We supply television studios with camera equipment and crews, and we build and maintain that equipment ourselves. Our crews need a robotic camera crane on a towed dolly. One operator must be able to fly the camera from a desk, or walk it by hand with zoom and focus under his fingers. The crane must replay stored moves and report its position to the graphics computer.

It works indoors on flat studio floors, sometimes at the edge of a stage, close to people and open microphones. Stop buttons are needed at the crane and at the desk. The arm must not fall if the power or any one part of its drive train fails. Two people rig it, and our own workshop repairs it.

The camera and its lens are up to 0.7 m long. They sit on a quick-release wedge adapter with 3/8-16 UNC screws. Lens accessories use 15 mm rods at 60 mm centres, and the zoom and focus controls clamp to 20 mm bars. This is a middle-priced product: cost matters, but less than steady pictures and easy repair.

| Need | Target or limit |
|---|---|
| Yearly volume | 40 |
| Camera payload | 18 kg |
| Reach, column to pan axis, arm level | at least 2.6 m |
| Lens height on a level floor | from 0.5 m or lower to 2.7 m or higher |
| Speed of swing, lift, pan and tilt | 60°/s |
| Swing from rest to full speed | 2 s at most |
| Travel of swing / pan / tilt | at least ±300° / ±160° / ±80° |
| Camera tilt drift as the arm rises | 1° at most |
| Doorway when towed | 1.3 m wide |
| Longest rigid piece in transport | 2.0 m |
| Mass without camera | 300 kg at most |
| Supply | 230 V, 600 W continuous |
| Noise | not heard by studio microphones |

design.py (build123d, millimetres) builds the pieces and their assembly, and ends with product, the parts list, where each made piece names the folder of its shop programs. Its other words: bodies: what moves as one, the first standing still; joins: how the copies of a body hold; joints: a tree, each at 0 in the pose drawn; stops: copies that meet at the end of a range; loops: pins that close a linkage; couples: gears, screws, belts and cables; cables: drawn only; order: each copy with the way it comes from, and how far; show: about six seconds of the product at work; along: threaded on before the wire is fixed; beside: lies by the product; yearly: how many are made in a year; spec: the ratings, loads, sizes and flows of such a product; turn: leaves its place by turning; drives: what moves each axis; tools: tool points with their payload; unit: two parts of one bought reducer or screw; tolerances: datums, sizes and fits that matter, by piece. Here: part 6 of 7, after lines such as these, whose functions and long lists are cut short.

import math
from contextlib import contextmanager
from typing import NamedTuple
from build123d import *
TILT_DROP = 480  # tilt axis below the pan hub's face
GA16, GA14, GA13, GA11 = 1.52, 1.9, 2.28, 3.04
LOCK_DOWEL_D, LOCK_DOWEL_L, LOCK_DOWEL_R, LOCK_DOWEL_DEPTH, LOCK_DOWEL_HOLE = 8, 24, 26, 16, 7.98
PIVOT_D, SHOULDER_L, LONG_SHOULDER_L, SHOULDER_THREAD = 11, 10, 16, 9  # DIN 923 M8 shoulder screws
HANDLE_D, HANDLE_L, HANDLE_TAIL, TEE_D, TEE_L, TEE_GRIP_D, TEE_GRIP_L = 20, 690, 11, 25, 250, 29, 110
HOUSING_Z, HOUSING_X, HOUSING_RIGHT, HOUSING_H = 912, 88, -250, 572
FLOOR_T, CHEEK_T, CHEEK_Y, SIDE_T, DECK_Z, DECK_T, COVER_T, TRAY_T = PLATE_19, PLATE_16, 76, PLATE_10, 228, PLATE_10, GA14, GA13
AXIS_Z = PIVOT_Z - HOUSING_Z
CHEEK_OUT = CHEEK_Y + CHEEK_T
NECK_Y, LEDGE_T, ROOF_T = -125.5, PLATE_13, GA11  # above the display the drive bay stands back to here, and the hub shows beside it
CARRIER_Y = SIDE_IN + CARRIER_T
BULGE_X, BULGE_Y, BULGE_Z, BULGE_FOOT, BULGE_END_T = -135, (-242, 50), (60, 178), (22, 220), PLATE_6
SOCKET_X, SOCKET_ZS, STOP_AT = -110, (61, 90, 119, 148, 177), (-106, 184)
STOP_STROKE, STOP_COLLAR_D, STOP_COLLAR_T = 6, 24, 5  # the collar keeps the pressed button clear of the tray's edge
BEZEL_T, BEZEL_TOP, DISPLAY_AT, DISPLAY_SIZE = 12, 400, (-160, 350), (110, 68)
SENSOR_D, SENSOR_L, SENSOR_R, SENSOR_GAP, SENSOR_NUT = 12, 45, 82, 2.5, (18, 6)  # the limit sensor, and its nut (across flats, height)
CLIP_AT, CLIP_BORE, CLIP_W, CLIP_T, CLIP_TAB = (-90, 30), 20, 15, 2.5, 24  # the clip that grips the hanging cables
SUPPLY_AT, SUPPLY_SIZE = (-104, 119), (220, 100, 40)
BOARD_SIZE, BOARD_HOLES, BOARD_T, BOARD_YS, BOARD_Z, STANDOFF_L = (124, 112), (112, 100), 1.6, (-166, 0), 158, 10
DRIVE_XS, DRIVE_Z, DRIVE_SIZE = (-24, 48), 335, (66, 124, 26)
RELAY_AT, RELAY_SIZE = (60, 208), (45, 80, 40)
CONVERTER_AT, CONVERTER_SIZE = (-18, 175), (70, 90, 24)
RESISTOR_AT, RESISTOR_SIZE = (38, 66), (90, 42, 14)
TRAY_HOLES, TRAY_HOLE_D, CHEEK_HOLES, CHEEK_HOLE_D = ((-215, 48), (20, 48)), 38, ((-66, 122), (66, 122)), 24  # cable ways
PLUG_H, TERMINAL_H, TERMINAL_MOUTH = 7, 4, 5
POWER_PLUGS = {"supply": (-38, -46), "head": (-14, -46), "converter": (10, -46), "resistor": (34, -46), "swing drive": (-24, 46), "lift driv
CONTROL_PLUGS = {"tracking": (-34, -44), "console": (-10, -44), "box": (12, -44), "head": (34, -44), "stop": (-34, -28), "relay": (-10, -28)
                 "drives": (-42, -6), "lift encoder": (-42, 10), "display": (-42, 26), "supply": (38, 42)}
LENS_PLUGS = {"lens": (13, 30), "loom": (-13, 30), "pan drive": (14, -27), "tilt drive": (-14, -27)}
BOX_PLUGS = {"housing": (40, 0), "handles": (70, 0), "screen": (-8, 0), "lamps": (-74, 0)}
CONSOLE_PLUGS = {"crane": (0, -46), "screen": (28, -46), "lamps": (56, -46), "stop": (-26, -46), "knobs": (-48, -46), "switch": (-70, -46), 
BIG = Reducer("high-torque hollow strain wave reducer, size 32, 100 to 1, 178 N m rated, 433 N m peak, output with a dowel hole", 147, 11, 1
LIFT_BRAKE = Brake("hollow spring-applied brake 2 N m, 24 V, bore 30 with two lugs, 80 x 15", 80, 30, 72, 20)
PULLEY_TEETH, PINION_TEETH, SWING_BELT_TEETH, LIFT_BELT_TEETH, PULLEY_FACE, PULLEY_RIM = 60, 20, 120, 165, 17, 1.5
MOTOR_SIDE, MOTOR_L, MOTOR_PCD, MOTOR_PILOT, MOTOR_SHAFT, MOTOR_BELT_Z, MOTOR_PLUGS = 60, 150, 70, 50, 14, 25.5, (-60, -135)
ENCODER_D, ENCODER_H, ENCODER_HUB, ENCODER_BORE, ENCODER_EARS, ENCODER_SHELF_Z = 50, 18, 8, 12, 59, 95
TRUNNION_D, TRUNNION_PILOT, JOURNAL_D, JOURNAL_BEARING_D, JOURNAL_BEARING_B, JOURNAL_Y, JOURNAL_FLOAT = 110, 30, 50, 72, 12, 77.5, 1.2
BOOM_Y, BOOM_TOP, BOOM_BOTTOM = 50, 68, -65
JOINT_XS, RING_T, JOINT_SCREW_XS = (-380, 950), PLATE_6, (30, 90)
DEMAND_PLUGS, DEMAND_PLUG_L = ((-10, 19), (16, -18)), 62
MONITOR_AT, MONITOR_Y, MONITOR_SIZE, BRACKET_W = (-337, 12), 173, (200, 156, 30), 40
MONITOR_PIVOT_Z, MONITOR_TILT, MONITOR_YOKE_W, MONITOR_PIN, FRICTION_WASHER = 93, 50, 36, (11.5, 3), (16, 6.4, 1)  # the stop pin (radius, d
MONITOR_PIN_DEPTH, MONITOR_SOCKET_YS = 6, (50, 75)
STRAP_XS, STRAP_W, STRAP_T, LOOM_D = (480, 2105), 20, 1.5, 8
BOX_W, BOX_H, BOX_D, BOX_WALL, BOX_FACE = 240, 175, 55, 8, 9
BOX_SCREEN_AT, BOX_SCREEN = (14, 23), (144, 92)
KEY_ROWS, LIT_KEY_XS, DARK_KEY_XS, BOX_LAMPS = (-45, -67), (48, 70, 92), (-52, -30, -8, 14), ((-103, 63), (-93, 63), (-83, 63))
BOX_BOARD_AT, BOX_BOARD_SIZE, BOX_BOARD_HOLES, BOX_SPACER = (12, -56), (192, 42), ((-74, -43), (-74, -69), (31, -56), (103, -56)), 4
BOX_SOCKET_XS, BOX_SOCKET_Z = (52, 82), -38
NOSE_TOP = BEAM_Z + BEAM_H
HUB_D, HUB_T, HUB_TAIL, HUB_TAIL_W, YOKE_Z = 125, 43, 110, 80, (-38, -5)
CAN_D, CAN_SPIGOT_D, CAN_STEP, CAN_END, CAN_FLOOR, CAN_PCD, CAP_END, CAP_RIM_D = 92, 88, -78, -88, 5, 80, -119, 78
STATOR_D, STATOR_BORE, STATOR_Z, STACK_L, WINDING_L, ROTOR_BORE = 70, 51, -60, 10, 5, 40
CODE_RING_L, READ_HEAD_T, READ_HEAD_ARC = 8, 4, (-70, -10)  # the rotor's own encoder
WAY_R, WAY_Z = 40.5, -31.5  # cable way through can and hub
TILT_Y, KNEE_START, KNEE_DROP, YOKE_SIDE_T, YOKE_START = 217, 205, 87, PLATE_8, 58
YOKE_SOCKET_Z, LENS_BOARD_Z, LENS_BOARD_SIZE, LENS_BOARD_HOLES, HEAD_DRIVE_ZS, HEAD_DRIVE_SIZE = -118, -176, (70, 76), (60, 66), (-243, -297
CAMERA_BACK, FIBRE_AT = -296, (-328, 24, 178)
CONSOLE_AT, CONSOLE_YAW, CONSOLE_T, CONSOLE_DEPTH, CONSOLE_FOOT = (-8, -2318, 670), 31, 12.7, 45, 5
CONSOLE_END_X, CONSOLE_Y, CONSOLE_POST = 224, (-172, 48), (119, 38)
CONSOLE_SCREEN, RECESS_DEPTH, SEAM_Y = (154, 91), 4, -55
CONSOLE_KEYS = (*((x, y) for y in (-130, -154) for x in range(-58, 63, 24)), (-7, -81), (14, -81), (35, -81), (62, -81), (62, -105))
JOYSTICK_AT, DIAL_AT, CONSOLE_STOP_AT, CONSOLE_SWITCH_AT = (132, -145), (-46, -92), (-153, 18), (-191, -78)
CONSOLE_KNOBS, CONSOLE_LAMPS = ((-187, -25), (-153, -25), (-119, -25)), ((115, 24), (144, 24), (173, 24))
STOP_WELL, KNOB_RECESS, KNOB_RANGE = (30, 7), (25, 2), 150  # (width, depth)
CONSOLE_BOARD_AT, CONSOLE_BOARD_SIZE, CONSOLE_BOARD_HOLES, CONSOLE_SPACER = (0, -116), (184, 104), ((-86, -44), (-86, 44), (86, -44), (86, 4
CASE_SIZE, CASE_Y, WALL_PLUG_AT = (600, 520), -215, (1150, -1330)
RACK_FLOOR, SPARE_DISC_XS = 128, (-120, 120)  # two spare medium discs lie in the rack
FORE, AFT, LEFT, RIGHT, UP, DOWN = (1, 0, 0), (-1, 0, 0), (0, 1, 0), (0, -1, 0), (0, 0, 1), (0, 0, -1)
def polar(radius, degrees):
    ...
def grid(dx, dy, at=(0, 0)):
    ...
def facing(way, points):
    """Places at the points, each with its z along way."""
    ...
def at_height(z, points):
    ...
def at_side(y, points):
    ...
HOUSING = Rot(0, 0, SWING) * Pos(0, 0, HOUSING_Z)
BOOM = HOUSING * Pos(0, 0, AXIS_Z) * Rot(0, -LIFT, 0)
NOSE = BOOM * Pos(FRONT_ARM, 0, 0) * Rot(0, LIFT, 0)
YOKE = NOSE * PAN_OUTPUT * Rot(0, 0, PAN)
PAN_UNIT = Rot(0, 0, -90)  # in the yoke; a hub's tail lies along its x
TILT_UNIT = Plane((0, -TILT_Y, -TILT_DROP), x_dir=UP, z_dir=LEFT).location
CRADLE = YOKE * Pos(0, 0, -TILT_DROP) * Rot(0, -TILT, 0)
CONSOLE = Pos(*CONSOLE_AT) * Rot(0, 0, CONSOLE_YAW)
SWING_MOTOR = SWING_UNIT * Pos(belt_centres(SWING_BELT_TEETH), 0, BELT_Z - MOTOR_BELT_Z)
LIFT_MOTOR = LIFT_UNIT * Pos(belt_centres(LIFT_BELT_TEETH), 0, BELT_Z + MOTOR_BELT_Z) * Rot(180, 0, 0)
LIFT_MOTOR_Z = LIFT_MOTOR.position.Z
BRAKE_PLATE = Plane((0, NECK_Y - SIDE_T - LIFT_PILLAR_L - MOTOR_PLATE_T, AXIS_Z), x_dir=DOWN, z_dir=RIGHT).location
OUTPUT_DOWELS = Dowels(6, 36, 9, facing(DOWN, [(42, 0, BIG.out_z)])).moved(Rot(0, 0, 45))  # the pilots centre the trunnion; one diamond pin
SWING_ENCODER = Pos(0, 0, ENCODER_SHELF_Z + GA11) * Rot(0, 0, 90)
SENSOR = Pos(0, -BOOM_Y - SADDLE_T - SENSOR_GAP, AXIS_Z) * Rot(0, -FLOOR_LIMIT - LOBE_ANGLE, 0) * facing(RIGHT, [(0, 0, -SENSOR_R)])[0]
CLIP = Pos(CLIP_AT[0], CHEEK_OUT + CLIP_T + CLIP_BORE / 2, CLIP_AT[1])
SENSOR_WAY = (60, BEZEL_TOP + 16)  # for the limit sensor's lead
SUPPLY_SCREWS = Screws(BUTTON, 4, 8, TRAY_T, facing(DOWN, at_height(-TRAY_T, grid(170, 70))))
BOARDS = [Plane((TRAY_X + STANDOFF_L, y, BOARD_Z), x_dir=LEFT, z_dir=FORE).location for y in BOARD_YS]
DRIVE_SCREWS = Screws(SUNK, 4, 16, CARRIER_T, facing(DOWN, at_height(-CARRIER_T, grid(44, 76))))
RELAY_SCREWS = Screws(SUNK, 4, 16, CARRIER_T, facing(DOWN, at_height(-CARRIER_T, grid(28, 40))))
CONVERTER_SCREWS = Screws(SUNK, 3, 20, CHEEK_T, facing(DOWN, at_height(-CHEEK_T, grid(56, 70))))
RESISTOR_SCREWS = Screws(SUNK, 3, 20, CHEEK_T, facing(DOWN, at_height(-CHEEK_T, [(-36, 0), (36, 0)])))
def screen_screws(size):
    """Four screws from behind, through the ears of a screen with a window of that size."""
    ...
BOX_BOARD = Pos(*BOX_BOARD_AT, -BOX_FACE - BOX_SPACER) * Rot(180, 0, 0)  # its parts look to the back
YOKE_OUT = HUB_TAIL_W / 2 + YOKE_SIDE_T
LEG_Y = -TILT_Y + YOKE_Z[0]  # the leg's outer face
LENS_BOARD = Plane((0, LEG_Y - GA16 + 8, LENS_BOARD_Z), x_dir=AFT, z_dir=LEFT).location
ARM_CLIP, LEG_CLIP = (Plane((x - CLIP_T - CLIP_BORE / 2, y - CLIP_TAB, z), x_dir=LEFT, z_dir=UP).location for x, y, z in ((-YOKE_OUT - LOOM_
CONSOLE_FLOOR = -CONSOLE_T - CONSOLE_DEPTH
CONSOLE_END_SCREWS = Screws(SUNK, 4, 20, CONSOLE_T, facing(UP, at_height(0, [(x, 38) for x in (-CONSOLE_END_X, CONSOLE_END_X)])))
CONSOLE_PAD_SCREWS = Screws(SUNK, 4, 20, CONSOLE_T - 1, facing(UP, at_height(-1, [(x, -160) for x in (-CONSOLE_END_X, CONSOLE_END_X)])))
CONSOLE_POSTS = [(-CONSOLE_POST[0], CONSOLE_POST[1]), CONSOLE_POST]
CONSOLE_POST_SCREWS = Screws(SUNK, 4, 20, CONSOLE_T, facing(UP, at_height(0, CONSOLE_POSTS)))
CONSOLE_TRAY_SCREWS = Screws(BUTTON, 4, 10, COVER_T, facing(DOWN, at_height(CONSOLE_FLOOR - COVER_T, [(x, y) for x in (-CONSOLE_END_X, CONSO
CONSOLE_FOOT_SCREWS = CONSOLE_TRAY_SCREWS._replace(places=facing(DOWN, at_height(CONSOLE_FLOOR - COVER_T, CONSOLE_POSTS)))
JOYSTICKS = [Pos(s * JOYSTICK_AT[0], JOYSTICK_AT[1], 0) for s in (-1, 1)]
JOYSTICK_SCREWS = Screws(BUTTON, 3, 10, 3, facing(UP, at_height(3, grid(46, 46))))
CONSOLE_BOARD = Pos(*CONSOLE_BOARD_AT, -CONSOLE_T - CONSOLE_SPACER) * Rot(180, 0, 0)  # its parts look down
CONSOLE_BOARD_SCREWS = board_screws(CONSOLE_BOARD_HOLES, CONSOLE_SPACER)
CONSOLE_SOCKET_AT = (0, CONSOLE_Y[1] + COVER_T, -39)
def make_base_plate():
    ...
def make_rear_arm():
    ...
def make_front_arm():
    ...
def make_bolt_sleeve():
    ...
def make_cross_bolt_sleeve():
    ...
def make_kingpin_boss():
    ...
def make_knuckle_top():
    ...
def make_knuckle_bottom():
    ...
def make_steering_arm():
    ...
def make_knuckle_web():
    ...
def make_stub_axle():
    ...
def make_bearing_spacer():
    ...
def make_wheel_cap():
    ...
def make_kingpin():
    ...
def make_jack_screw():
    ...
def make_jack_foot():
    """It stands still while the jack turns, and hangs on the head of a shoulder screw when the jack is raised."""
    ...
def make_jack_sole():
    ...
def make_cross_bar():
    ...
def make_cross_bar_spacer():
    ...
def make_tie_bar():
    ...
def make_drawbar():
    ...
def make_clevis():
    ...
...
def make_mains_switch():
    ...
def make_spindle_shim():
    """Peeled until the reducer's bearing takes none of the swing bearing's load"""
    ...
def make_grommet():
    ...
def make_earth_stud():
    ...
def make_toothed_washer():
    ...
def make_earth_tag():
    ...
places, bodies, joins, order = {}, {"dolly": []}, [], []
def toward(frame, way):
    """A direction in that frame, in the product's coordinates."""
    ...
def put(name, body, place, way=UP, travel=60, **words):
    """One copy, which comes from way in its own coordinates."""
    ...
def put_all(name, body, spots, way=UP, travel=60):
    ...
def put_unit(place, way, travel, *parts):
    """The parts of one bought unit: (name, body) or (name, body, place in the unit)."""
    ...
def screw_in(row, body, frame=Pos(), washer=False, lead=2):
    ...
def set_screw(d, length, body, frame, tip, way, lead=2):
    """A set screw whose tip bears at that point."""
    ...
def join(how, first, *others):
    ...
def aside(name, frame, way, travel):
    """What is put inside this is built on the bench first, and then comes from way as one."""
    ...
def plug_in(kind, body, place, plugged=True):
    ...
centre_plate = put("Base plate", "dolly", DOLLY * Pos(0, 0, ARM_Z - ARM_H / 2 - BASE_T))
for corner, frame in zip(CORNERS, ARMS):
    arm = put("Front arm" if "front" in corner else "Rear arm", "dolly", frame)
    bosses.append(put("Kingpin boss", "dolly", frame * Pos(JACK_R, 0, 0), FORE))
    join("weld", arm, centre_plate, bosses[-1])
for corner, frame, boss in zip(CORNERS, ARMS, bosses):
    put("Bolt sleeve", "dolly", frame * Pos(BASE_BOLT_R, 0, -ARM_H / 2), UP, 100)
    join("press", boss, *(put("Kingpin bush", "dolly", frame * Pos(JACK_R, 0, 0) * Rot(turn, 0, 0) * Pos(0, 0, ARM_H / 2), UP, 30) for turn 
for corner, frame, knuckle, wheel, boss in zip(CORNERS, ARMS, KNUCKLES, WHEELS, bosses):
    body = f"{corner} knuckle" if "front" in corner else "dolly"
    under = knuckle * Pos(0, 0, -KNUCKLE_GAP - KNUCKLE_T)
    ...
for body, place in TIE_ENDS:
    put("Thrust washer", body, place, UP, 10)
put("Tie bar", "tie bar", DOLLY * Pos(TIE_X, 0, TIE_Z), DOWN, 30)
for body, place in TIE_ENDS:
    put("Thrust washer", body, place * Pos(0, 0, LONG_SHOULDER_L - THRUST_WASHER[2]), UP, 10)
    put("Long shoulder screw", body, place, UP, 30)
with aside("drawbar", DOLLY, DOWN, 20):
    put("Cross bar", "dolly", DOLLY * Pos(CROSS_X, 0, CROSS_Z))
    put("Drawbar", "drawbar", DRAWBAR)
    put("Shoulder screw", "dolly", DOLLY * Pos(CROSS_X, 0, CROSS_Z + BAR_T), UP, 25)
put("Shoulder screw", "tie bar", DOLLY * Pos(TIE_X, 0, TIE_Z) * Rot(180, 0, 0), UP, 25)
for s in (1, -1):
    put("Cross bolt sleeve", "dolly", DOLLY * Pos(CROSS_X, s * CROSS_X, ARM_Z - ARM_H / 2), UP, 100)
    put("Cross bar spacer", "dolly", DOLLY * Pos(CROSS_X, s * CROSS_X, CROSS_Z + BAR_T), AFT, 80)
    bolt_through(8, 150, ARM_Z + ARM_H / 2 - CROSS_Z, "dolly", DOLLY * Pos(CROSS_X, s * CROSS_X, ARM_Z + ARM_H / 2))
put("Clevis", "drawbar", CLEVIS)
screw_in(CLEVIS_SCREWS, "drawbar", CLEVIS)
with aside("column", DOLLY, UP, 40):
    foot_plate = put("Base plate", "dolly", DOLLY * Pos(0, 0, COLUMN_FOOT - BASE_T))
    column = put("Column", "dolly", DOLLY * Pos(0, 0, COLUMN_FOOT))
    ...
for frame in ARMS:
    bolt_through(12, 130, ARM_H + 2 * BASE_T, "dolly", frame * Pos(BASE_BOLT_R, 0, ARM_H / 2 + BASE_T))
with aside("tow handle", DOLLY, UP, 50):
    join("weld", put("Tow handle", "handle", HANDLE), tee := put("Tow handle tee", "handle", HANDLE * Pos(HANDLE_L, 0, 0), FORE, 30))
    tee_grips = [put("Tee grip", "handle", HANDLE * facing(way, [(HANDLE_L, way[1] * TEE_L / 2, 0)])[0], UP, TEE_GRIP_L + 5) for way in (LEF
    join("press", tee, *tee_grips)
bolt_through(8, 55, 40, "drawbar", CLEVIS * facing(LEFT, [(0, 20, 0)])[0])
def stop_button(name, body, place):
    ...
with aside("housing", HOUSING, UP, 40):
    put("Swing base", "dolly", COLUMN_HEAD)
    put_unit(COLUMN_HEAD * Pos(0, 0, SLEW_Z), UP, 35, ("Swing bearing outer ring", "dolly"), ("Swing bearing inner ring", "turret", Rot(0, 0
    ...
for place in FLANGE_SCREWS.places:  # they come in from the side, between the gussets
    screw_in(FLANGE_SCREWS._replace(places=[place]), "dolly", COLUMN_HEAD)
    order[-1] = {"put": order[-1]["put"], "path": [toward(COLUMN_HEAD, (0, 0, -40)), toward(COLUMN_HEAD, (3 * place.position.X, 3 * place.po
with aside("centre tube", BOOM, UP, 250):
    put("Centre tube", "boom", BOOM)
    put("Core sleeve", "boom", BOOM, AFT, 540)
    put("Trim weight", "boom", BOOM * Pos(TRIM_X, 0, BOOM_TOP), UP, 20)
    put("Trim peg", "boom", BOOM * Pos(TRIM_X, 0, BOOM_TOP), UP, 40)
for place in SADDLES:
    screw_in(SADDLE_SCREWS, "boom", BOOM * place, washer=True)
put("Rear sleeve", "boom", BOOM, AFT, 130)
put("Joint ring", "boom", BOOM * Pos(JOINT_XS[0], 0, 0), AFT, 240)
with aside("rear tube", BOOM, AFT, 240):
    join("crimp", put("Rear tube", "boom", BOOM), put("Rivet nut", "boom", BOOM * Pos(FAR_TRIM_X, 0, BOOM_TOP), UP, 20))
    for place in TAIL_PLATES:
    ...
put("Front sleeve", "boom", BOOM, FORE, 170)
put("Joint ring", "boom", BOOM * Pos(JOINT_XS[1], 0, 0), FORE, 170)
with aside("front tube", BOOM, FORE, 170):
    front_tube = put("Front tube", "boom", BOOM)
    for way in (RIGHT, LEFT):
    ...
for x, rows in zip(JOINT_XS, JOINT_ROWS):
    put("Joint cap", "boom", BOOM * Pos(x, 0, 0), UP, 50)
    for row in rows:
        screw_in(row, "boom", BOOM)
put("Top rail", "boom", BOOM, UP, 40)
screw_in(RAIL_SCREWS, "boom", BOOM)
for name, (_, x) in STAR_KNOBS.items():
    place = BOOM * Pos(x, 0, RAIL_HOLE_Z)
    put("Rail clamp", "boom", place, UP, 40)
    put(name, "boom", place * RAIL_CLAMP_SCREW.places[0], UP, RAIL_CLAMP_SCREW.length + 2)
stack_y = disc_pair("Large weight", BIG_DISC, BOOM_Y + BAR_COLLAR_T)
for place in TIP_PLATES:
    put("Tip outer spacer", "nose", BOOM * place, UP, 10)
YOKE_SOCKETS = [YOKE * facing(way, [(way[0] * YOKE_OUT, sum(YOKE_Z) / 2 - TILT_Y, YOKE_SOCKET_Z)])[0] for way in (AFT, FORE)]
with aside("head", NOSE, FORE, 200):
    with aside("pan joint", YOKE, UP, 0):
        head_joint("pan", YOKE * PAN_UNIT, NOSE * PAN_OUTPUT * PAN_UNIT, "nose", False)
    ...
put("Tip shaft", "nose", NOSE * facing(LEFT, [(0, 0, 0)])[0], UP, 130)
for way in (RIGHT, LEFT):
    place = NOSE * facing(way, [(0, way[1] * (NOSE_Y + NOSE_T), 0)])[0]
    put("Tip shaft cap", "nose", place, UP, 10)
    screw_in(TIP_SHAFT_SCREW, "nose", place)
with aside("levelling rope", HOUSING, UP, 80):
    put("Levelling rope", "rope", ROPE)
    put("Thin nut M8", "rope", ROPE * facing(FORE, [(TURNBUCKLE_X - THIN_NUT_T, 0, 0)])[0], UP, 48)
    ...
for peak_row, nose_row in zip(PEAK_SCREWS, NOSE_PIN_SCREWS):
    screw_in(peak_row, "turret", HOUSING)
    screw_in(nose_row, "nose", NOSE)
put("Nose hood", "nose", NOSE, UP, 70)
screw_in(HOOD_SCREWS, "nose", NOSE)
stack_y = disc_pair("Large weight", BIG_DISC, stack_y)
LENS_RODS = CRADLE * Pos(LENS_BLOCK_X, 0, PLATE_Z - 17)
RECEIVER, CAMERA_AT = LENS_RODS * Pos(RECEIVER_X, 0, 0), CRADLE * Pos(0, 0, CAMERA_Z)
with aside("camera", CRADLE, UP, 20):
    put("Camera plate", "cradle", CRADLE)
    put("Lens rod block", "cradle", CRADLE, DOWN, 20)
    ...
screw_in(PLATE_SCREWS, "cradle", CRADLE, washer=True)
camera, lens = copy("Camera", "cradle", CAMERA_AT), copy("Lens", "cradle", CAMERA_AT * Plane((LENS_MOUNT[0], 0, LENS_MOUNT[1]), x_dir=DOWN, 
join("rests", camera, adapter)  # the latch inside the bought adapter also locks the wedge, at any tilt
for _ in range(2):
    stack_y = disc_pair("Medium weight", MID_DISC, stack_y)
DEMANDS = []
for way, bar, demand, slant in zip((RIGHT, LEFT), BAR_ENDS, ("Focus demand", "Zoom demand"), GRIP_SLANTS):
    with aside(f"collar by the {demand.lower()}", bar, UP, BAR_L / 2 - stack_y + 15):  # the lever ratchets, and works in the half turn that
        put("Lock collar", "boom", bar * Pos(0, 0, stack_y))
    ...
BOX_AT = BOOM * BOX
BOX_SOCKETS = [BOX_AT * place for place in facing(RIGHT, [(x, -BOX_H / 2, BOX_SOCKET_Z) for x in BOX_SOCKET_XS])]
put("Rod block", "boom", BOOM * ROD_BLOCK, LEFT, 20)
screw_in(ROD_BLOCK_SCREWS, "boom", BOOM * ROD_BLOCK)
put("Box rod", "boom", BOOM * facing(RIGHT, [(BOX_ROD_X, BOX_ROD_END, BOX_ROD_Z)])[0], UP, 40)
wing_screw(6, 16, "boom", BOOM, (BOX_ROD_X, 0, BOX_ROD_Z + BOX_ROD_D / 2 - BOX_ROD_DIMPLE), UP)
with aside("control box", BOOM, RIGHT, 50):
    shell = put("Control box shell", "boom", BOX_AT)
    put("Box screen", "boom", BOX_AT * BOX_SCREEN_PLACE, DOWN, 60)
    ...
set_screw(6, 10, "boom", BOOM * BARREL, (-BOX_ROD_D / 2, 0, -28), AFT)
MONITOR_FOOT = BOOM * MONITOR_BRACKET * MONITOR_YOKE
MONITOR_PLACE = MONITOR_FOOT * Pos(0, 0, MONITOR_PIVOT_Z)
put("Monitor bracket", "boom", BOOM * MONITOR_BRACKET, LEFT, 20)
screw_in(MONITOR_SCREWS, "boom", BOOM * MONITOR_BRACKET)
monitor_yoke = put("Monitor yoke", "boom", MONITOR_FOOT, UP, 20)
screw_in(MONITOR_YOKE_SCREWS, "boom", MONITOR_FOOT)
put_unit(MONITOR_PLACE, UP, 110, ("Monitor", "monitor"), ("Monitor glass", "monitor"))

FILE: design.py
for way in (RIGHT, LEFT):
    place = MONITOR_PLACE * facing(way, [(0, way[1] * MONITOR_SIZE[0] / 2, 0)])[0]
    put("Friction washer", "monitor", place, AFT, 30)
    monitor_pin = set_screw(MONITOR_PIN[1], 10, "monitor", MONITOR_PLACE, (0, way[1] * (MONITOR_SIZE[0] / 2 - MONITOR_PIN_DEPTH), -MONITOR_PIN[0]), way)
    put("Monitor knob", "monitor", place * Pos(0, 0, FRICTION_WASHER[2] + GA11), UP, 14)

for x in STRAP_XS:
    join("tie", put("Cable strap", "boom", BOOM * Pos(x, 0, 0), None, in_place="wound"), "Centre tube-1" if x < JOINT_XS[1] else "Front tube-1")

# Console
CONSOLE_SOCKET = CONSOLE * facing(LEFT, [CONSOLE_SOCKET_AT])[0]
CONSOLE_STOP = CONSOLE * Pos(*CONSOLE_STOP_AT, -STOP_WELL[1])
KEY_Z = -CONSOLE_T - CONSOLE_SPACER
KNOB_BODIES, STICK_BODIES = ("left knob", "middle knob", "right knob"), ("left joystick", "right joystick")
CASE = CONSOLE * Pos(0, CASE_Y, -CONSOLE_AT[2])
case = put("Flight case", "dolly", CASE, RIGHT, 100)
for x in SPARE_DISC_XS:
    join("rests", put("Medium weight", "dolly", CASE * Pos(x, 0, RACK_FLOOR), RIGHT, 370), case)
with aside("console", CONSOLE, UP, 30):
    top = put("Console top", "dolly", CONSOLE)
    put("Console screen", "dolly", CONSOLE * Pos(0, 0, -CONSOLE_T), DOWN, 20)
    screw_in(screen_screws(CONSOLE_SCREEN), "dolly", CONSOLE * Pos(0, 0, -CONSOLE_T))
    join("glue", top, *put_all("Lamp", "dolly", [CONSOLE * Pos(x, y, -CONSOLE_T - 1) for x, y in CONSOLE_LAMPS], DOWN, 15))
    stop_button("Stop button", "dolly", CONSOLE_STOP)
    put("Console switch", "dolly", CONSOLE * Pos(*CONSOLE_SWITCH_AT, -RECESS_DEPTH), UP, 35)
    for body, (x, y) in zip(KNOB_BODIES, CONSOLE_KNOBS):
        _, shaft = put_unit(CONSOLE * Pos(x, y, -CONSOLE_T), DOWN, 30, ("Potentiometer", "dolly"), ("Potentiometer shaft", body))
        join("press", shaft, put("Knob", body, CONSOLE * Pos(x, y, 0.6 - KNOB_RECESS[1]), UP, 15))
    for body, place in zip(STICK_BODIES, JOYSTICKS):
        put_unit(CONSOLE * place, UP, 35, ("Joystick", "dolly"), ("Joystick boot", "dolly"), ("Joystick handle", body))
        screw_in(JOYSTICK_SCREWS, "dolly", CONSOLE * place)
    put_all(f"Board spacer {CONSOLE_SPACER}", "dolly", [CONSOLE * CONSOLE_BOARD * Pos(u, v, -CONSOLE_SPACER) for u, v in CONSOLE_BOARD_HOLES], UP, 10)
    with aside("console keys", CONSOLE, DOWN, 35):
        card = put("Console board", "dolly", CONSOLE * CONSOLE_BOARD)
        join("solder", card, *put_all("Lit key", "dolly", [CONSOLE * Pos(x, y, KEY_Z) for x, y in CONSOLE_KEYS], UP, 10))
        dial_encoder, dial_shaft = put_unit(CONSOLE * Pos(*DIAL_AT, KEY_Z), UP, 10, ("Dial encoder", "dolly"), ("Dial shaft", "dial"))
        join("solder", card, dial_encoder)
    screw_in(CONSOLE_BOARD_SCREWS, "dolly", CONSOLE * CONSOLE_BOARD)
    join("press", dial_shaft, put("Dial", "dial", CONSOLE * Pos(*DIAL_AT, 1 - RECESS_DEPTH), UP, 20))
    put_all("Console end", "dolly", [CONSOLE * Pos(s * CONSOLE_END_X, 0, 0) for s in (-1, 1)], DOWN, 20)
    put_all("Console post", "dolly", [CONSOLE * Pos(x, y, CONSOLE_FLOOR) for x, y in CONSOLE_POSTS], DOWN, 20)
    for row in (CONSOLE_END_SCREWS, CONSOLE_PAD_SCREWS, CONSOLE_POST_SCREWS):
        screw_in(row, "dolly", CONSOLE)
    join("glue", top, put("Palm pad", "dolly", CONSOLE, UP, 10), put("Palm pad", "dolly", CONSOLE * Rot(0, 180, 0), DOWN, 10))
    with aside("console tray", CONSOLE, DOWN, 50):
        tray = put("Console tray", "dolly", CONSOLE)
        plug_in("Console", "dolly", CONSOLE_SOCKET)
        put("Panel nut", "dolly", CONSOLE_SOCKET * Pos(0, 0, -COVER_T - 3), DOWN, 20)
        rubber_feet = put_all("Rubber foot", "dolly", [CONSOLE * Pos(x, y, CONSOLE_FLOOR - COVER_T) for x, y in grid(390, 170, (0, -62))], DOWN, 10)
        join("glue", tray, *rubber_feet)
    for row in (CONSOLE_TRAY_SCREWS, CONSOLE_FOOT_SCREWS):
        screw_in(row, "dolly", CONSOLE)
joins += [[foot, case, "rests"] for foot in rubber_feet]
WALL_PLUG = Plane((*WALL_PLUG_AT, 18), x_dir=UP, z_dir=FORE).location
wall_plug = put("Wall plug", "dolly", WALL_PLUG, FORE, 30)

# ---------------------------------------------------------------- cables

cables = []
WORLD, FLOOR = Pos(), 4.5
# A wire for each pole; a stop button has a pair in each of its two channels
WIRES = {"stop": ("orange", "orange", "white", "white"), "screen": ("red", "black", "white", "grey"), "joystick": ("red", "black", "white", "grey", "violet"),
         "knobs": ("red", "white", "black"), "lamps": ("red", "black"), "switch": ("red", "black")}
HEAD_DRIVE_WIRES, HEAD_PLUG_PITCH = (("white", "grey", "violet"), ("red", "black", "violet")), 3  # a Micro-Fit plug's two rows: the bus and the 48 V, each with one safe torque off channel


def on(body, frame, *points):
    return [(body, (frame * Pos(*p)).position) for p in points]


def inside(*points):
    return on("turret", HOUSING, *points)


def plug_end(body, place, reach=60):
    """Out of the tail of a cable plug."""
    return on(body, place, (0, 0, 50), (0, 0, 50 + reach))


def board_end(body, place, at, reach=14):
    """Out of an upright connector on a board."""
    return on(body, place, (*at, BOARD_T + PLUG_H), (*at, BOARD_T + PLUG_H + reach))


def terminal_end(name, reach):
    """Out of a terminal at the power board's edge."""
    u, v = POWER_PLUGS[name]
    return on("turret", HOUSING * BOARDS[0], *((u, v + math.copysign(out, v), BOARD_T + TERMINAL_H) for out in (TERMINAL_MOUTH, TERMINAL_MOUTH + reach)))


def control_end(name, reach=14):
    return board_end("turret", HOUSING * BOARDS[1], CONTROL_PLUGS[name], reach)


def cable(d, *runs, finish="black rubber", bend=1000):
    """A cable along straight runs of (body, point), with each corner rounded as widely as bend allows."""
    corners = [corner for run in runs for corner in run]
    legs = [b[1] - a[1] for a, b in zip(corners, corners[1:])]
    through = [(*corners[0], legs[0])]
    for k, ((body, corner), before, after) in enumerate(zip(corners[1:], legs, legs[1:])):
        cut = min(before.length / (2 if k else 1), after.length / (2 if k < len(legs) - 2 else 1), bend)
        through += [(body, corner - before.normalized() * cut, before), (body, corner + after.normalized() * cut, after)]
    through.append((*corners[-1], legs[-1]))
    through = [here for before, here in zip([None, *through], through) if not before or (here[1] - before[1]).length > 0.5]
    cables.append({"d": d, "finish": finish, "through": [[body, [round(v, 2) for v in at], [round(v, 4) for v in way.normalized()]] for body, at, way in through]})


def lead(d, *runs, finish="grey plastic"):
    cable(d, *runs, finish=finish, bend=5 * d)


def cores(d, step, finishes, *runs):
    """Single wires side by side, a step apart."""
    for k, finish in enumerate(finishes):
        cable(d, *([(body, at + Vector(step) * (k - (len(finishes) - 1) / 2)) for body, at in run] for run in runs), finish=f"{finish} plastic", bend=7 * d)


def to_socket(k, x=0):
    """From inside the housing, through the tray, to the back of a socket."""
    y, z = TRAY_HOLES[1]
    turn = [] if k == 0 else [(SOCKET_X + 4 + x, y - 3, z + 3)]
    return inside((-70, y - 3 + x, z), *turn, (SOCKET_X + x * (k > 0), y - 3 - 3 * (k == 0), SOCKET_ZS[k]), (SOCKET_X + x * (k > 0), BULGE_Y[1] - 18, SOCKET_ZS[k]))


# Mains in sheathed flat twin 2 x 0.75 mm2, its earths, and 48 V
SUPPLY_ENDS = [SUPPLY_AT[0] + s * SUPPLY_SIZE[0] / 2 for s in (-1, 1)]
SWITCH_BACK, DRIVE_FACE, DRIVE_LOW, DRIVE_HIGH = CHEEK_OUT + GA14 - 26, CARRIER_Y + DRIVE_SIZE[2], DRIVE_Z - 57, DRIVE_Z + 57
lead(4, inside((48, SWITCH_BACK, 117), (48, 46, 117), (-36, 56, 112), (-70, 48, 76)), to_socket(3, 2), finish="brown plastic")
lead(4, inside((48, SWITCH_BACK, 133), (48, 42, 133), (10, 44, 122), (-40, 48, 112), (-66, 42, 80), (-70, 28, 52), (-108, 24, 54), (-112, 22, 100), (-112, SUPPLY_ENDS[1], 100)), finish="brown plastic")
for name, reach, run in (("inlet", 8, inside((-85.3, 18, 50), (-106, 16, 56), (-106, 20, SOCKET_ZS[3]), (-106, BULGE_Y[1] - 18, SOCKET_ZS[3]))),
                         ("frame", 20, on("turret", earths["cheek"], (0, 0, 0))),
                         ("supply", 50, inside((-96, SUPPLY_ENDS[1], 136))),
                         ("bulge", 28, inside((-125, SUPPLY_ENDS[1], 104)))):
    lead(2.5, on("turret", earths[name], (0, 0, 0), (reach, 0, 0)), run, finish="#b9c42a plastic")
lead(5, terminal_end("supply", 59), inside((-108, -226, 52), (-110, -231, 100), (-110, SUPPLY_ENDS[0], 100)), finish="red plastic")
lead(5, terminal_end("swing drive", 69), inside((-40, -188, DRIVE_LOW), (-40, DRIVE_FACE, DRIVE_LOW)), finish="red plastic")
lead(5, terminal_end("lift drive", 60), inside((-68, -178, DRIVE_HIGH), (70, -180, DRIVE_HIGH), (70, DRIVE_FACE, DRIVE_HIGH)), finish="red plastic")
for name, z in (("head", 42), ("converter", 50), ("resistor", 58)):
    arch = inside((-50, -112, z), (-50, -66, z), (-74, -36, z))
    ends = {"head": to_socket(4, -2), "converter": inside((-76, 40, 76), (-44, 64, 90), (-44, 64, CONVERTER_AT[1] - 45)), "resistor": inside((-66, 44, z), (-46, 69, 66), (RESISTOR_AT[0] - RESISTOR_SIZE[0] / 2, 69, 66))}
    lead(4, terminal_end(name, 107 - z), arch[:2], inside((-66, -44, z), (-64, -10, z)) if name == "head" else arch[2:], ends[name], finish="red plastic")
lead(4, control_end("supply", 24), inside((-45, CHEEK_Y - CONVERTER_SIZE[2], BOARD_Z + CONTROL_PLUGS["supply"][1])), finish="red plastic")

# Boom motors and their encoders
for d, z, x, y in ((6, MOTOR_PLUGS[0], -8, -168), (4, MOTOR_PLUGS[1], 2, -174)):
    lead(d, on("turret", HOUSING * SWING_MOTOR, (-9, MOTOR_SIDE / 2 + 5.5, z)), inside((-42, y, (SWING_MOTOR * Pos(0, 0, z)).position.Z), (-48, y, DRIVE_LOW), (x, -182, DRIVE_LOW), (x, DRIVE_FACE, DRIVE_LOW)), finish="orange rubber" if d > 4 else "grey rubber")
for d, z, x, low in ((6, MOTOR_PLUGS[0], 70, 118), (4, MOTOR_PLUGS[1], 62, 127)):
    y, top = (LIFT_MOTOR * Pos(0, 0, z)).position.Y, LIFT_MOTOR_Z + MOTOR_SIDE / 2 + 5.5
    lead(d, inside((9, y, top), (x, y, top), (x, -46, low), (x, -176, low), (x, -180, DRIVE_LOW), (x, DRIVE_FACE, DRIVE_LOW)), finish="orange rubber" if d > 4 else "grey rubber")

# The lift's second brake and its limit sensor
lead(3, on("turret", HOUSING * BRAKE_PLATE, (LIFT_BRAKE.d / 2, 0, 5), (AXIS_Z - DRIVE_HIGH - 16, 0, 5)), inside((42, -188, DRIVE_HIGH + 16), (42, -192, DRIVE_HIGH), (42, DRIVE_FACE, DRIVE_HIGH)), finish="blue plastic")
lead(3, on("turret", HOUSING * SENSOR, (0, 0, SENSOR_L), (0, 0, SENSOR_L + 11)), inside(*at_side(NECK_Y + 9, [SENSOR_WAY]), *at_side(-160, [SENSOR_WAY]), (56, -196, DRIVE_HIGH), (56, DRIVE_FACE, DRIVE_HIGH)), finish="black plastic")

# Signals in the housing
for k, name in ((0, "tracking"), (1, "console"), (2, "box"), (4, "head")):
    lead(4, control_end(name, 13), inside((-57, (CONTROL_PLUGS[name][0] + 17) / 2, 86)), to_socket(k, 2 - k), finish="grey plastic")
cores(1.5, toward(HOUSING, (1.2, 1.2, 1.2)), WIRES["stop"], control_end("stop", 17), inside((-56, -28, 92), (-70, 7, 46), (-100, 10, 50), (-100, 10, STOP_AT[1]), (STOP_AT[0], -160, STOP_AT[1]), (STOP_AT[0], BULGE_Y[0] - STOP_COLLAR_T + 30, STOP_AT[1])))
lead(3, control_end("relay", 24), inside((-10, -46, 134), (60, -46, 122), (60, -170, 122), (52, -174, 190), (52, CARRIER_Y + RELAY_SIZE[2], 190)), finish="yellow plastic")
lead(3, inside(*((RELAY_AT[0], CARRIER_Y + 14, z) for z in (RELAY_AT[1] + RELAY_SIZE[1] / 2, DRIVE_Z - DRIVE_SIZE[1] / 2))), finish="yellow plastic")
lead(3, inside((2, DRIVE_FACE, DRIVE_HIGH), (2, DRIVE_FACE + 14, DRIVE_HIGH), (30, DRIVE_FACE + 14, DRIVE_HIGH), (30, DRIVE_FACE, DRIVE_HIGH)))
lead(4, on("turret", HOUSING * SWING_ENCODER, (ENCODER_D / 2 + 4, 0, 9.5), (ENCODER_D / 2 + 17, 0, 9.5)), control_end("swing encoder", 30)[::-1], finish="grey rubber")
ends = {"drives": inside((-62, -99, 372), (-62, -164, 372), (-44, -192, DRIVE_HIGH), (-44, DRIVE_FACE, DRIVE_HIGH)),
        "lift encoder": inside((-66, -99, 380), (-66, -196, 380), (-66, -198, 424), (0, -214, AXIS_Z - 40), (0, HOUSING_RIGHT - 9.5, AXIS_Z - 40), (0, HOUSING_RIGHT - 9.5, AXIS_Z - ENCODER_D / 2 - 4)),
        "display": inside((-70, -99, 290), (-64, -130, DISPLAY_AT[1]), (8 - HOUSING_X, -130, DISPLAY_AT[1]))}
for k, name in enumerate(ends):
    x = -62 - 4 * k
    lead(4 if name == "lift encoder" else 3, control_end(name, 20), inside((-50, -54, 120), (x, -74, 119), (x, -99, 119)), ends[name])

# In the control box and the console
for name, x in zip(("housing", "handles"), BOX_SOCKET_XS):
    lead(3, on("boom", BOX_AT, (x, 18 - BOX_H / 2, BOX_SOCKET_Z), (x, BOX_BOARD_AT[1], BOX_SOCKET_Z)), board_end("boom", BOX_AT * BOX_BOARD, BOX_PLUGS[name])[:1])


def link(body, frame, card, at, end, depth, finishes, row=FORE):
    """Wires from a connector's row of pins down to that depth, across, and up to the back of a part in the panel."""
    start = board_end(body, frame * card, at)[:1]
    x, y, _ = (card * Pos(*at)).position
    cores(1.3, toward(frame, 2.5 * Vector(row)), finishes, start, on(body, frame, (x, y, depth), (*end[:2], depth), end))


link("boom", BOX_AT, BOX_BOARD, BOX_PLUGS["screen"], (*BOX_SCREEN_AT, -BOX_FACE - 8), -40, WIRES["screen"])
for at in BOX_LAMPS:
    link("boom", BOX_AT, BOX_BOARD, BOX_PLUGS["lamps"], (*at, -BOX_FACE - 5), -36, WIRES["lamps"])
ends = {"screen": [(20, 0, -CONSOLE_T - 8)], "lamps": at_height(-CONSOLE_T - 5, CONSOLE_LAMPS), "stop": [(*CONSOLE_STOP_AT, -STOP_WELL[1] - 30)], "knobs": at_height(-CONSOLE_T - 10, CONSOLE_KNOBS),
        "switch": [(*CONSOLE_SWITCH_AT, -RECESS_DEPTH - 26)], "left joystick": [(-JOYSTICK_AT[0], JOYSTICK_AT[1], -30)], "right joystick": [(*JOYSTICK_AT, -30)]}
for name, spots in ends.items():
    for end in spots:
        link("dolly", CONSOLE, CONSOLE_BOARD, CONSOLE_PLUGS[name], end, -47, WIRES[name.split()[-1]], RIGHT if "joystick" in name else FORE)
lead(3.5, board_end("dolly", CONSOLE * CONSOLE_BOARD, CONSOLE_PLUGS["crane"], 11.7), on("dolly", CONSOLE_SOCKET, (0, 0, -18)))

# In the head
LANE, DRIVE_TOP = YOKE_Z[1] - TILT_Y - 5, LEG_Y + HEAD_DRIVE_SIZE[2]
for name, place in zip(("lens", "loom"), YOKE_SOCKETS):
    u, v = LENS_PLUGS[name]
    lead(4, on("yoke", place, (0, 0, -18), (0, 0, abs(u) - YOKE_OUT)), on("yoke", YOKE * LENS_BOARD, (u, v + 7, BOARD_T + 4)))
for name, z in zip(("pan drive", "tilt drive"), HEAD_DRIVE_ZS):
    u, v = LENS_PLUGS[name]
    for row, finishes in zip((HEAD_PLUG_PITCH / 2, -HEAD_PLUG_PITCH / 2), HEAD_DRIVE_WIRES):
        cores(2, toward(YOKE, (-HEAD_PLUG_PITCH, 0, 0)), finishes, board_end("yoke", YOKE * LENS_BOARD, (u, v + row), 13 + row), on("yoke", YOKE, *((-u, y, z + 18 - row) for y in (LANE + row, DRIVE_TOP))))
for unit in (PAN_UNIT, TILT_UNIT):
    starts = {f"{phase} plastic": (1.7, y, [(29, y, STATOR_Z + STACK_L + 5), (29, y, WAY_Z + z)]) for phase, y, z in (("red", 3.2, 0), ("white", 2.2, 2), ("black", 0, 3))}
    starts["grey rubber"] = (2.5, -0.9, [(ENCODER_D / 2 + 4, -0.9, CAN_END - 9.5), (WAY_R, -0.9, CAN_END - 9.5), (WAY_R, -0.9, WAY_Z)])
    starts["violet rubber"] = (2.2, -2.6, [(28, -8, STATOR_Z + STACK_L + WINDING_L + READ_HEAD_T), (28, -2.6, WAY_Z + 2.2)])
    if unit is TILT_UNIT:
        for colour, y, z in (("blue", 0.7, -3.4), ("brown", 1.8, -2.6)):
            starts[f"{colour} plastic"] = (1, y, [(29.5, y, CAN_END + CAN_FLOOR), (29.5, y, CAN_END - 5.5), (WAY_R, y, CAN_END - 5.5), (WAY_R, y, WAY_Z + z)])
    for finish, (d, y, start) in starts.items():
        out = on("yoke", YOKE * unit, *start, (TILT_DROP + HEAD_DRIVE_ZS[1] - HEAD_DRIVE_SIZE[1] / 2, y, start[-1][2]))
        knee = on("yoke", YOKE, (2 * y, -192, -24), (2 * y, LANE - 3, -100), (2 * y, LANE + 1, HEAD_DRIVE_ZS[0] - 18), (2 * y, DRIVE_TOP, HEAD_DRIVE_ZS[0] - 18))
        cable(d, out, knee if unit is PAN_UNIT else [], finish=finish, bend=max(3.2 * d, 5))


def bundle(k):
    """The bundle hangs from the housing, and passes the column and the nearest wheel."""
    x = 9 * k
    return on("dolly", WORLD, (x - 150, -170, 730), (x - 78, -300, 540), (x - 20, -450, 360), (x + 40, -560, 270), (x + 62, -650, 190))


def case_end(x):
    """Into the back of the rack that the console stands on."""
    back = CASE_Y + CASE_SIZE[1] / 2
    return on("dolly", CONSOLE * Pos(0, 0, -CONSOLE_AT[2]), (x, back + 240, FLOOR), (x, back + 90, FLOOR), (x, back + 70, 200), (x, back, 200))


def clipped(k, d, top):
    """Down through the clip on the left cheek, which takes the bundle's pull off the plugs."""
    x, y = polar((CLIP_BORE - d) / 2, 72 * k + 18)
    return on("turret", HOUSING * CLIP, (x, y, top - CLIP_AT[1]), (x, y, -50), (x - 25, y + 40, -100))


def hanging(socket, k, d, top):
    """From a plug, in a slack loop to the clip."""
    return [*plug_end("turret", SOCKETS[socket], 60), *inside((CLIP_AT[0], BULGE_Y[1] + 110, top)), *clipped(k, d, top)]


def bight(x, y, reach):
    """A loop on the floor, long enough for a whole turn of the swing either way"""
    return on("dolly", WORLD, (x, y, FLOOR), (x + reach, y - 20, FLOOR), (x + reach, y - 110, FLOOR), (x, y - 130, FLOOR))


cable(6, hanging(0, 2, 6, 112), bundle(-1), on("dolly", WORLD, (10, -730, FLOOR), (-110, -980, FLOOR)), bight(-300, -1540, -480), case_end(-120))
cable(7, hanging(1, 3, 7, 140), bundle(1), on("dolly", WORLD, (74, -715, FLOOR), (72, -1200, FLOOR)), bight(-60, -1560, 480), on("dolly", CONSOLE, (0, 420, FLOOR - CONSOLE_AT[2]), (0, 170, FLOOR - CONSOLE_AT[2])), plug_end("dolly", CONSOLE_SOCKET, 50)[::-1])
cable(7, hanging(3, 4, 7, 98), bundle(2), on("dolly", WORLD, (170, -700, 150), (192, -740, FLOOR)), bight(190, -1380, 480), on("dolly", WORLD, (200, -1580, FLOOR), (800, -1560, FLOOR)), on("dolly", WALL_PLUG, (0, 0, -90), (0, 0, 0)))


def along_boom(y, lane):
    """Between the cheeks on the boom's sloping face, clear of the peak pin; then along its top beside the rope, under the straps."""
    z = BOOM_TOP + LOOM_D / 2 + 0.2
    slope = [(-140, lane[0] + 8, lane[1] + 2), (-60, *lane), (200, *lane), (275, lane[0] - 9, z + 2)]
    cap = [(JOINT_XS[1] + x, y, z + rise) for x, rise in ((-130, 0), (-70, GA11 + 1), (70, GA11 + 1), (130, 0))]
    return on("boom", BOOM, (-200, 64, 30), *slope, (STRAP_XS[0] - 100, y, z), *cap, (STRAP_XS[1], y, z), (STRAP_XS[1] + 200, y, z))


def over_nose(lane):
    """In an arch from the boom onto the nose's hood, and off its right side."""
    z = NOSE_TOP + GA16 + 8
    return on("nose", NOSE, (-250, 26 + lane, 10), (-150, 34 + lane, 215), (20, 22 + lane, z + 14), (200, 6 + lane, z), (330 + lane, 0, z), (360 + lane, -100, z))


def through_clip(place, u, v):
    return on("yoke", YOKE * place, (u, v, 45), (u, v, -45))


# The head's loom and the camera's fibre cable have slack at the pivot and the nose, a loop for half a turn of pan either way, and a loop under the camera for the tilt
cable(LOOM_D, plug_end("turret", SOCKETS[4], 50), inside((-190, 170, 290)), along_boom(7.5, (34, 59)), over_nose(0),
      on("yoke", YOKE, (10, -250, 30), (20, -400, 40), (90, -410, -70), (170, -320, -118)), plug_end("yoke", YOKE_SOCKETS[1], 70)[::-1])
cable(7, case_end(-160)[::-1], bight(-340, -1400, -480)[::-1], on("dolly", WORLD, (-140, -1020, FLOOR), (-10, -720, FLOOR)), bundle(0)[::-1], clipped(0, 7, 80)[::-1], inside((-80, 190, 130), (-170, 190, 260)), along_boom(15.5, (42, 50)),
      over_nose(10), on("yoke", YOKE, (24, -240, 44), (50, -420, 50), (-10, -440, -40), (-60, -370, -110)), through_clip(ARM_CLIP, -4, 0), through_clip(LEG_CLIP, -4, 0), on("yoke", YOKE, (-120, -240, -620)),
      on("cradle", CRADLE, (-230, -110, -190), (FIBRE_AT[0], 0, -160)), on("cradle", CAMERA_AT * Pos(*FIBRE_AT), (0, 0, -150), (0, 0, -62)))
cable(5, plug_end("yoke", YOKE_SOCKETS[0], 36), on("yoke", YOKE, (-120, -255, -240)), through_clip(LEG_CLIP, 5, 0), on("yoke", YOKE, (-110, -225, -600)),
      on("cradle", CRADLE, (-130, -110, -200), (90, -50, -190), (190, -30, -280)), on("cradle", RECEIVER, (28, 0, -110), (28, 0, -52)))
cable(4, on("cradle", RECEIVER, (14, -44, -30), (14, -84, -30)), on("cradle", LENS_RODS, (50, -120, 0), (40, -120, 60), (40, -88, 60)))


def to_monitor(k):
    """In a loop that lets the monitor tilt, to a socket in its back."""
    y, back = MONITOR_SOCKET_YS[k], MONITOR_SIZE[2] / 2 + 12
    return [*on("boom", MONITOR_FOOT, (100, y, -40)), *on("monitor", MONITOR_PLACE, (back + 70, y, 0), (back, y, 0))]


# Control box, monitor and handles
cable(6, plug_end("turret", SOCKETS[2], 40), inside((-200, 150, -280), (-430, -80, -300)), plug_end("boom", BOX_SOCKETS[0], 70)[::-1])
under_boom = [*plug_end("boom", BOX_SOCKETS[1], 40), *on("boom", BOOM, (-740, -170, -200))]
cable(4, under_boom, on("boom", BOOM, (-800, -130, -60), (-850, -250, 60), (-1000, -262, 90), (-1130, -258, 110)), on("boom", DEMANDS[0] * Pos(*DEMAND_PLUGS[0]), (0, 0, -DEMAND_PLUG_L - 40), (0, 0, -DEMAND_PLUG_L)))
cable(4, under_boom, on("boom", BOOM, (-760, 60, -120), (-860, 270, -20), (-960, 280, 60), (-1100, 275, 70), (-1190, 262, 120)), on("boom", DEMANDS[1] * Pos(*DEMAND_PLUGS[1]), (0, 0, -DEMAND_PLUG_L - 90), (0, 0, -DEMAND_PLUG_L)))
cable(5, under_boom, on("boom", BOOM, (-760, 80, -110), (-770, 70, 60), (-630, 40, 125), (-540, 70, 60)), on("boom", MONITOR_FOOT, (-70, MONITOR_SOCKET_YS[0], -40)), to_monitor(0))
cable(4.5, case_end(-80)[::-1], bight(-260, -1680, -480)[::-1], on("dolly", WORLD, (-70, -1000, FLOOR), (40, -740, FLOOR)), bundle(3)[::-1], clipped(1, 4.5, 80)[::-1], inside((-100, 200, 80), (-120, 230, -70), (-230, 245, -70)),
      to_monitor(1))  # the monitor's video lead, from the rack; its loop beyond the clip pays out as the boom's tail rises

# ---------------------------------------------------------------- assembly


def copies(name, piece):
    return [place * piece for place in places[name]]


if __name__ == "__main__":
    assembly = Compound(children=[
        *copies("Base plate", make_base_plate()),  # Base plate
        *copies("Front arm", make_front_arm()),  # Front arm
        *copies("Kingpin boss", make_kingpin_boss()),  # Kingpin boss
        *copies("Rear arm", make_rear_arm()),  # Rear arm
        *copies("Bolt sleeve", make_bolt_sleeve()),  # Bolt sleeve
        *copies("Knuckle web", make_knuckle_web()),  # Knuckle web
        *copies("Stub axle", make_stub_axle()),  # Stub axle
        *copies("Steering arm", make_steering_arm()),  # Steering arm
        *copies("Knuckle top", make_knuckle_top()),  # Knuckle top
        *copies("Kingpin", make_kingpin()),  # Kingpin
        *copies("Jack screw", make_jack_screw()),  # Jack screw
        *copies("Jack foot", make_jack_foot()),  # Jack foot
        *copies("Jack sole", make_jack_sole()),  # Jack sole
        *copies("Bearing spacer", make_bearing_spacer()),  # Bearing spacer
        *copies("Wheel cap", make_wheel_cap()),  # Wheel cap
        *copies("Knuckle bottom", make_knuckle_bottom()),  # Knuckle bottom
        *copies("Tie bar", make_tie_bar()),  # Tie bar
        *copies("Cross bar", make_cross_bar()),  # Cross bar
        *copies("Drawbar", make_drawbar()),  # Drawbar
        *copies("Cross bolt sleeve", make_cross_bolt_sleeve()),  # Cross bolt sleeve
        *copies("Cross bar spacer", make_cross_bar_spacer()),  # Cross bar spacer
        *copies("Clevis", make_clevis()),  # Clevis
        *copies("Column", make_column()),  # Column
        *copies("Column flange", make_column_flange()),  # Column flange
        *copies("Column gusset", make_column_gusset()),  # Column gusset
        *copies("Flange gusset", make_flange_gusset()),  # Flange gusset
        *copies("Tow handle", make_tow_handle()),  # Tow handle
        *copies("Tow handle tee", make_tow_handle_tee()),  # Tow handle tee
        *copies("Swing base", make_swing_base()),  # Swing base
        *copies("Dust ring", make_dust_ring()),  # Dust ring
        *copies("Swing collar", make_swing_collar()),  # Swing collar
        *copies("Housing floor", make_housing_floor()),  # Housing floor
        *copies("Right cheek", make_right_cheek()),  # Right cheek
        *copies("Swing spindle", make_swing_spindle()),  # Swing spindle
        *copies("Short encoder rod", make_short_encoder_rod()),  # Short encoder rod
        *copies("Encoder shelf", make_encoder_shelf()),  # Encoder shelf
        *copies("Driven trunnion", make_driven_trunnion()),  # Driven trunnion
        *copies("Saddle plate", make_saddle_plate()),  # Saddle plate
        *copies("Long encoder rod", make_long_encoder_rod()),  # Long encoder rod
        *copies("Deck", make_deck()),  # Deck
        *copies("Stop rib", make_stop_rib()),  # Stop rib
        *copies("Brake hub", make_brake_hub()),  # Brake hub
        *copies("Brake plate", make_brake_plate()),  # Brake plate
        *copies("Short pillar", make_short_pillar()),  # Short pillar
        *copies("Motor plate", make_motor_plate()),  # Motor plate
        *copies("Long pillar", make_long_pillar()),  # Long pillar
        *copies("Roof", make_roof()),  # Roof
        *copies("Left cheek", make_left_cheek()),  # Left cheek
        *copies("Idle trunnion", make_idle_trunnion()),  # Idle trunnion
        *copies("Bearing cap", make_bearing_cap()),  # Bearing cap
        *copies("Switch plate", make_switch_plate()),  # Switch plate
        *copies("Cleat post", make_cleat_post()),  # Cleat post
        *copies("Cleat bar", make_cleat_bar()),  # Cleat bar
        *copies("Lock pin", make_lock_pin()),  # Lock pin
        *copies("Stop pad", make_stop_pad()),  # Stop pad
        *copies("Side plate", make_side_plate()),  # Side plate
        *copies("Drive carrier", make_drive_carrier()),  # Drive carrier
        *copies("Bay wall", make_bay_wall()),  # Bay wall
        *copies("Bay ledge", make_bay_ledge()),  # Bay ledge
        *copies("Round cover", make_round_cover()),  # Round cover
        *copies("Electronics tray", make_electronics_tray()),  # Electronics tray
        *copies("Power board", make_power_board()),  # Power board
        *copies("Control board", make_control_board()),  # Control board
        *copies("Bulge cover", make_bulge_cover()),  # Bulge cover
        *copies("Stop button plate", make_stop_button_plate()),  # Stop button plate
        *copies("Stop collar", make_stop_collar()),  # Stop collar
        *copies("Socket plate", make_socket_plate()),  # Socket plate
        *copies("Display bezel", make_display_bezel()),  # Display bezel
        *copies("Rear cover", make_rear_cover()),  # Rear cover
        *copies("Front cover", make_front_cover()),  # Front cover
        *copies("Centre tube", make_centre_tube()),  # Centre tube
        *copies("Core sleeve", make_core_sleeve()),  # Core sleeve
        *copies("Trim weight", make_trim_weight()),  # Trim weight
        *copies("Trim peg", make_trim_peg()),  # Trim peg
        *copies("Rear sleeve", make_rear_sleeve()),  # Rear sleeve
        *copies("Joint ring", make_joint_ring()),  # Joint ring
        *copies("Rear tube", make_rear_tube()),  # Rear tube
        *copies("Tail plate", make_tail_plate()),  # Tail plate
        *copies("Bar collar", make_bar_collar()),  # Bar collar
        *copies("Weight bar", make_weight_bar()),  # Weight bar
        *copies("Boom end plate", make_boom_end_plate()),  # Boom end plate
        *copies("Front sleeve", make_front_sleeve()),  # Front sleeve
        *copies("Front tube", make_front_tube()),  # Front tube
        *copies("Name plate", make_name_plate()),  # Name plate
        *copies("Tip inner spacer", make_tip_inner_spacer()),  # Tip inner spacer
        *copies("Tip plate", make_tip_plate()),  # Tip plate
        *copies("Joint cap", make_joint_cap()),  # Joint cap
        *copies("Tip outer spacer", make_tip_outer_spacer()),  # Tip outer spacer
        *copies("Joint hub", make_joint_hub()),  # Joint hub
        *copies("Output flange", make_output_flange()),  # Output flange
        *copies("Centring ring", make_centring_ring()),  # Centring ring
        *copies("Rotor hub", make_rotor_hub()),  # Rotor hub
        *copies("Motor can", make_motor_can()),  # Motor can
        *copies("Motor cap", make_motor_cap()),  # Motor cap
        *copies("Rear yoke side", make_rear_yoke_side()),  # Rear yoke side
        *copies("Front yoke side", make_front_yoke_side()),  # Front yoke side
        *copies("Outer yoke cover", make_outer_yoke_cover()),  # Outer yoke cover
        *copies("Lens board", make_lens_board()),  # Lens board
        *copies("Inner yoke cover", make_inner_yoke_cover()),  # Inner yoke cover
        *copies("Cradle upright", make_cradle_upright()),  # Cradle upright
        *copies("Cradle shelf", make_cradle_shelf()),  # Cradle shelf
        *copies("Cradle rib", make_cradle_rib()),  # Cradle rib
        *copies("Nose beam", make_nose_beam()),  # Nose beam
        *copies("Nose hood", make_nose_hood()),  # Nose hood
        *copies("Loom arm", make_loom_arm()),  # Loom arm
        *copies("Right nose plate", make_right_nose_plate()),  # Right nose plate
        *copies("Left nose plate", make_left_nose_plate()),  # Left nose plate
        *copies("Tip shaft", make_tip_shaft()),  # Tip shaft
        *copies("Tip shaft cap", make_tip_shaft_cap()),  # Tip shaft cap
        *copies("Peak pin", make_peak_pin()),  # Peak pin
        *copies("Peak bar", make_peak_bar()),  # Peak bar
        *copies("Nose pin", make_nose_pin()),  # Nose pin
        *copies("Nose spacer", make_nose_spacer()),  # Nose spacer
        *copies("Camera plate", make_camera_plate()),  # Camera plate
        *copies("Lens rod block", make_lens_rod_block()),  # Lens rod block
        *copies("Lens rod", make_lens_rod()),  # Lens rod

        *copies("Large weight", make_large_weight()),  # Large weight
        *copies("Medium weight", make_medium_weight()),  # Medium weight
        *copies("Lock collar", make_lock_collar()),  # Lock collar
        *copies("Handle arm", make_handle_arm()),  # Handle arm
        *copies("Handle rod", make_handle_rod()),  # Handle rod
        *copies("Bar knob", make_bar_knob()),  # Bar knob
        *copies("Rod block", make_rod_block()),  # Rod block
        *copies("Box rod", make_box_rod()),  # Box rod
        *copies("Control box shell", make_control_box_shell()),  # Control box shell
        *copies("Box key board", make_box_key_board()),  # Box key board
        *copies("Control box back", make_control_box_back()),  # Control box back
        *copies("Box barrel", make_box_barrel()),  # Box barrel
        *copies("Monitor bracket", make_monitor_bracket()),  # Monitor bracket
        *copies("Monitor yoke", make_monitor_yoke()),  # Monitor yoke
        *copies("Top rail", make_top_rail()),  # Top rail
        *copies("Rail clamp", make_rail_clamp()),  # Rail clamp
        *copies("Console top", make_console_top()),  # Console top
        *copies("Console board", make_console_board()),  # Console board
        *copies("Dial", make_dial()),  # Dial
        *copies("Console end", make_console_end()),  # Console end
        *copies("Palm pad", make_palm_pad()),  # Palm pad
        *copies("Console tray", make_console_tray()),  # Console tray
        *copies("Kingpin bush", make_kingpin_bush()),  # Kingpin bush
        *copies("Lock dowel", make_dowel(LOCK_DOWEL_D, LOCK_DOWEL_L)),  # Lock dowel
        *copies("Dowel 4x28", make_dowel(4, 28)),  # Dowel 4x28
        *copies("Dowel 6x36", make_dowel(6, 36)),  # Dowel 6x36
        *copies("Diamond pin 6x36", make_diamond_pin(OUTPUT_DOWELS)),  # Diamond pin 6x36
        *copies("Dowel 10x30", make_dowel(10, 30)),  # Dowel 10x30
        *copies("Thrust washer", make_thrust_washer()),  # Thrust washer
        *copies("Wheel centre", make_wheel_centre()),  # Wheel centre
        *copies("Tyre", make_tyre()),  # Tyre
        *copies("Wheel bearing inner ring", make_inner_ring(25, 47, 12)),  # Wheel bearing inner ring
        *copies("Wheel bearing outer ring", make_outer_ring(25, 47, 12)),  # Wheel bearing outer ring
        *copies("Shoulder screw", make_shoulder_screw(SHOULDER_L)),  # Shoulder screw
        *copies("Long shoulder screw", make_shoulder_screw(LONG_SHOULDER_L)),  # Long shoulder screw
        *copies("Tee grip", make_grip(TEE_GRIP_D, TEE_D, TEE_GRIP_L)),  # Tee grip
        *copies("Spindle shim", make_spindle_shim()),  # Spindle shim
        *copies("Swing bearing outer ring", make_slew_outer_ring()),  # Swing bearing outer ring
        *copies("Swing bearing inner ring", make_slew_inner_ring()),  # Swing bearing inner ring
        *copies("Boom reducer housing", make_reducer_housing(BIG)),  # Boom reducer housing
        *copies("Boom reducer output", make_reducer_output(BIG)),  # Boom reducer output
        *copies("Boom reducer input", make_reducer_input(BIG)),  # Boom reducer input
        *copies("Pulley", make_pulley()),  # Pulley
        *copies("Swing belt", make_belt(SWING_BELT_TEETH)),  # Swing belt
        *copies("Encoder", make_encoder()),  # Encoder
        *copies("Encoder hub", make_encoder_hub()),  # Encoder hub
        *copies("Lift belt", make_belt(LIFT_BELT_TEETH)),  # Lift belt
        *copies("Servo motor", make_servo_motor()),  # Servo motor
        *copies("Servo shaft", make_servo_shaft()),  # Servo shaft
        *copies("Pinion", make_pinion()),  # Pinion
        *copies("Trunnion bearing inner ring", make_inner_ring(JOURNAL_D, JOURNAL_BEARING_D, JOURNAL_BEARING_B)),  # Trunnion bearing inner ring
        *copies("Trunnion bearing outer ring", make_outer_ring(JOURNAL_D, JOURNAL_BEARING_D, JOURNAL_BEARING_B)),  # Trunnion bearing outer ring
        *copies("Converter", make_module(CONVERTER_SIZE, CONVERTER_SCREWS)),  # Converter
        *copies("Braking resistor", make_module(RESISTOR_SIZE, RESISTOR_SCREWS)),  # Braking resistor
        *copies("Toothed washer", make_toothed_washer()),  # Toothed washer
        *copies("Earth tag", make_earth_tag()),  # Earth tag
        *copies("Mains switch", make_mains_switch()),  # Mains switch
        *copies("Boom drive", make_module(DRIVE_SIZE, DRIVE_SCREWS)),  # Boom drive
        *copies("Safety relay", make_module(RELAY_SIZE, RELAY_SCREWS)),  # Safety relay
        *copies("Standoff M3x10", make_standoff(10)),  # Standoff M3x10
        *copies("Earth stud", make_earth_stud()),  # Earth stud
        *copies("Grommet", make_grommet()),  # Grommet
        *copies("Power supply", make_module(SUPPLY_SIZE, SUPPLY_SCREWS)),  # Power supply
        *copies("Large stop button", make_stop_button()),  # Large stop button
        *copies("Large stop button head", make_stop_button_head(38)),  # Large stop button head
        *copies("Tracking socket", make_socket("Tracking")),  # Tracking socket
        *copies("Tracking plug", make_plug("Tracking")),  # Tracking plug
        *copies("Console socket", make_socket("Console")),  # Console socket
        *copies("Console plug", make_plug("Console")),  # Console plug
        *copies("Box socket", make_socket("Box")),  # Box socket
        *copies("Box plug", make_plug("Box")),  # Box plug
        *copies("Handles socket", make_socket("Handles")),  # Handles socket
        *copies("Handles plug", make_plug("Handles")),  # Handles plug
        *copies("Lens socket", make_socket("Lens")),  # Lens socket
        *copies("Lens plug", make_plug("Lens")),  # Lens plug
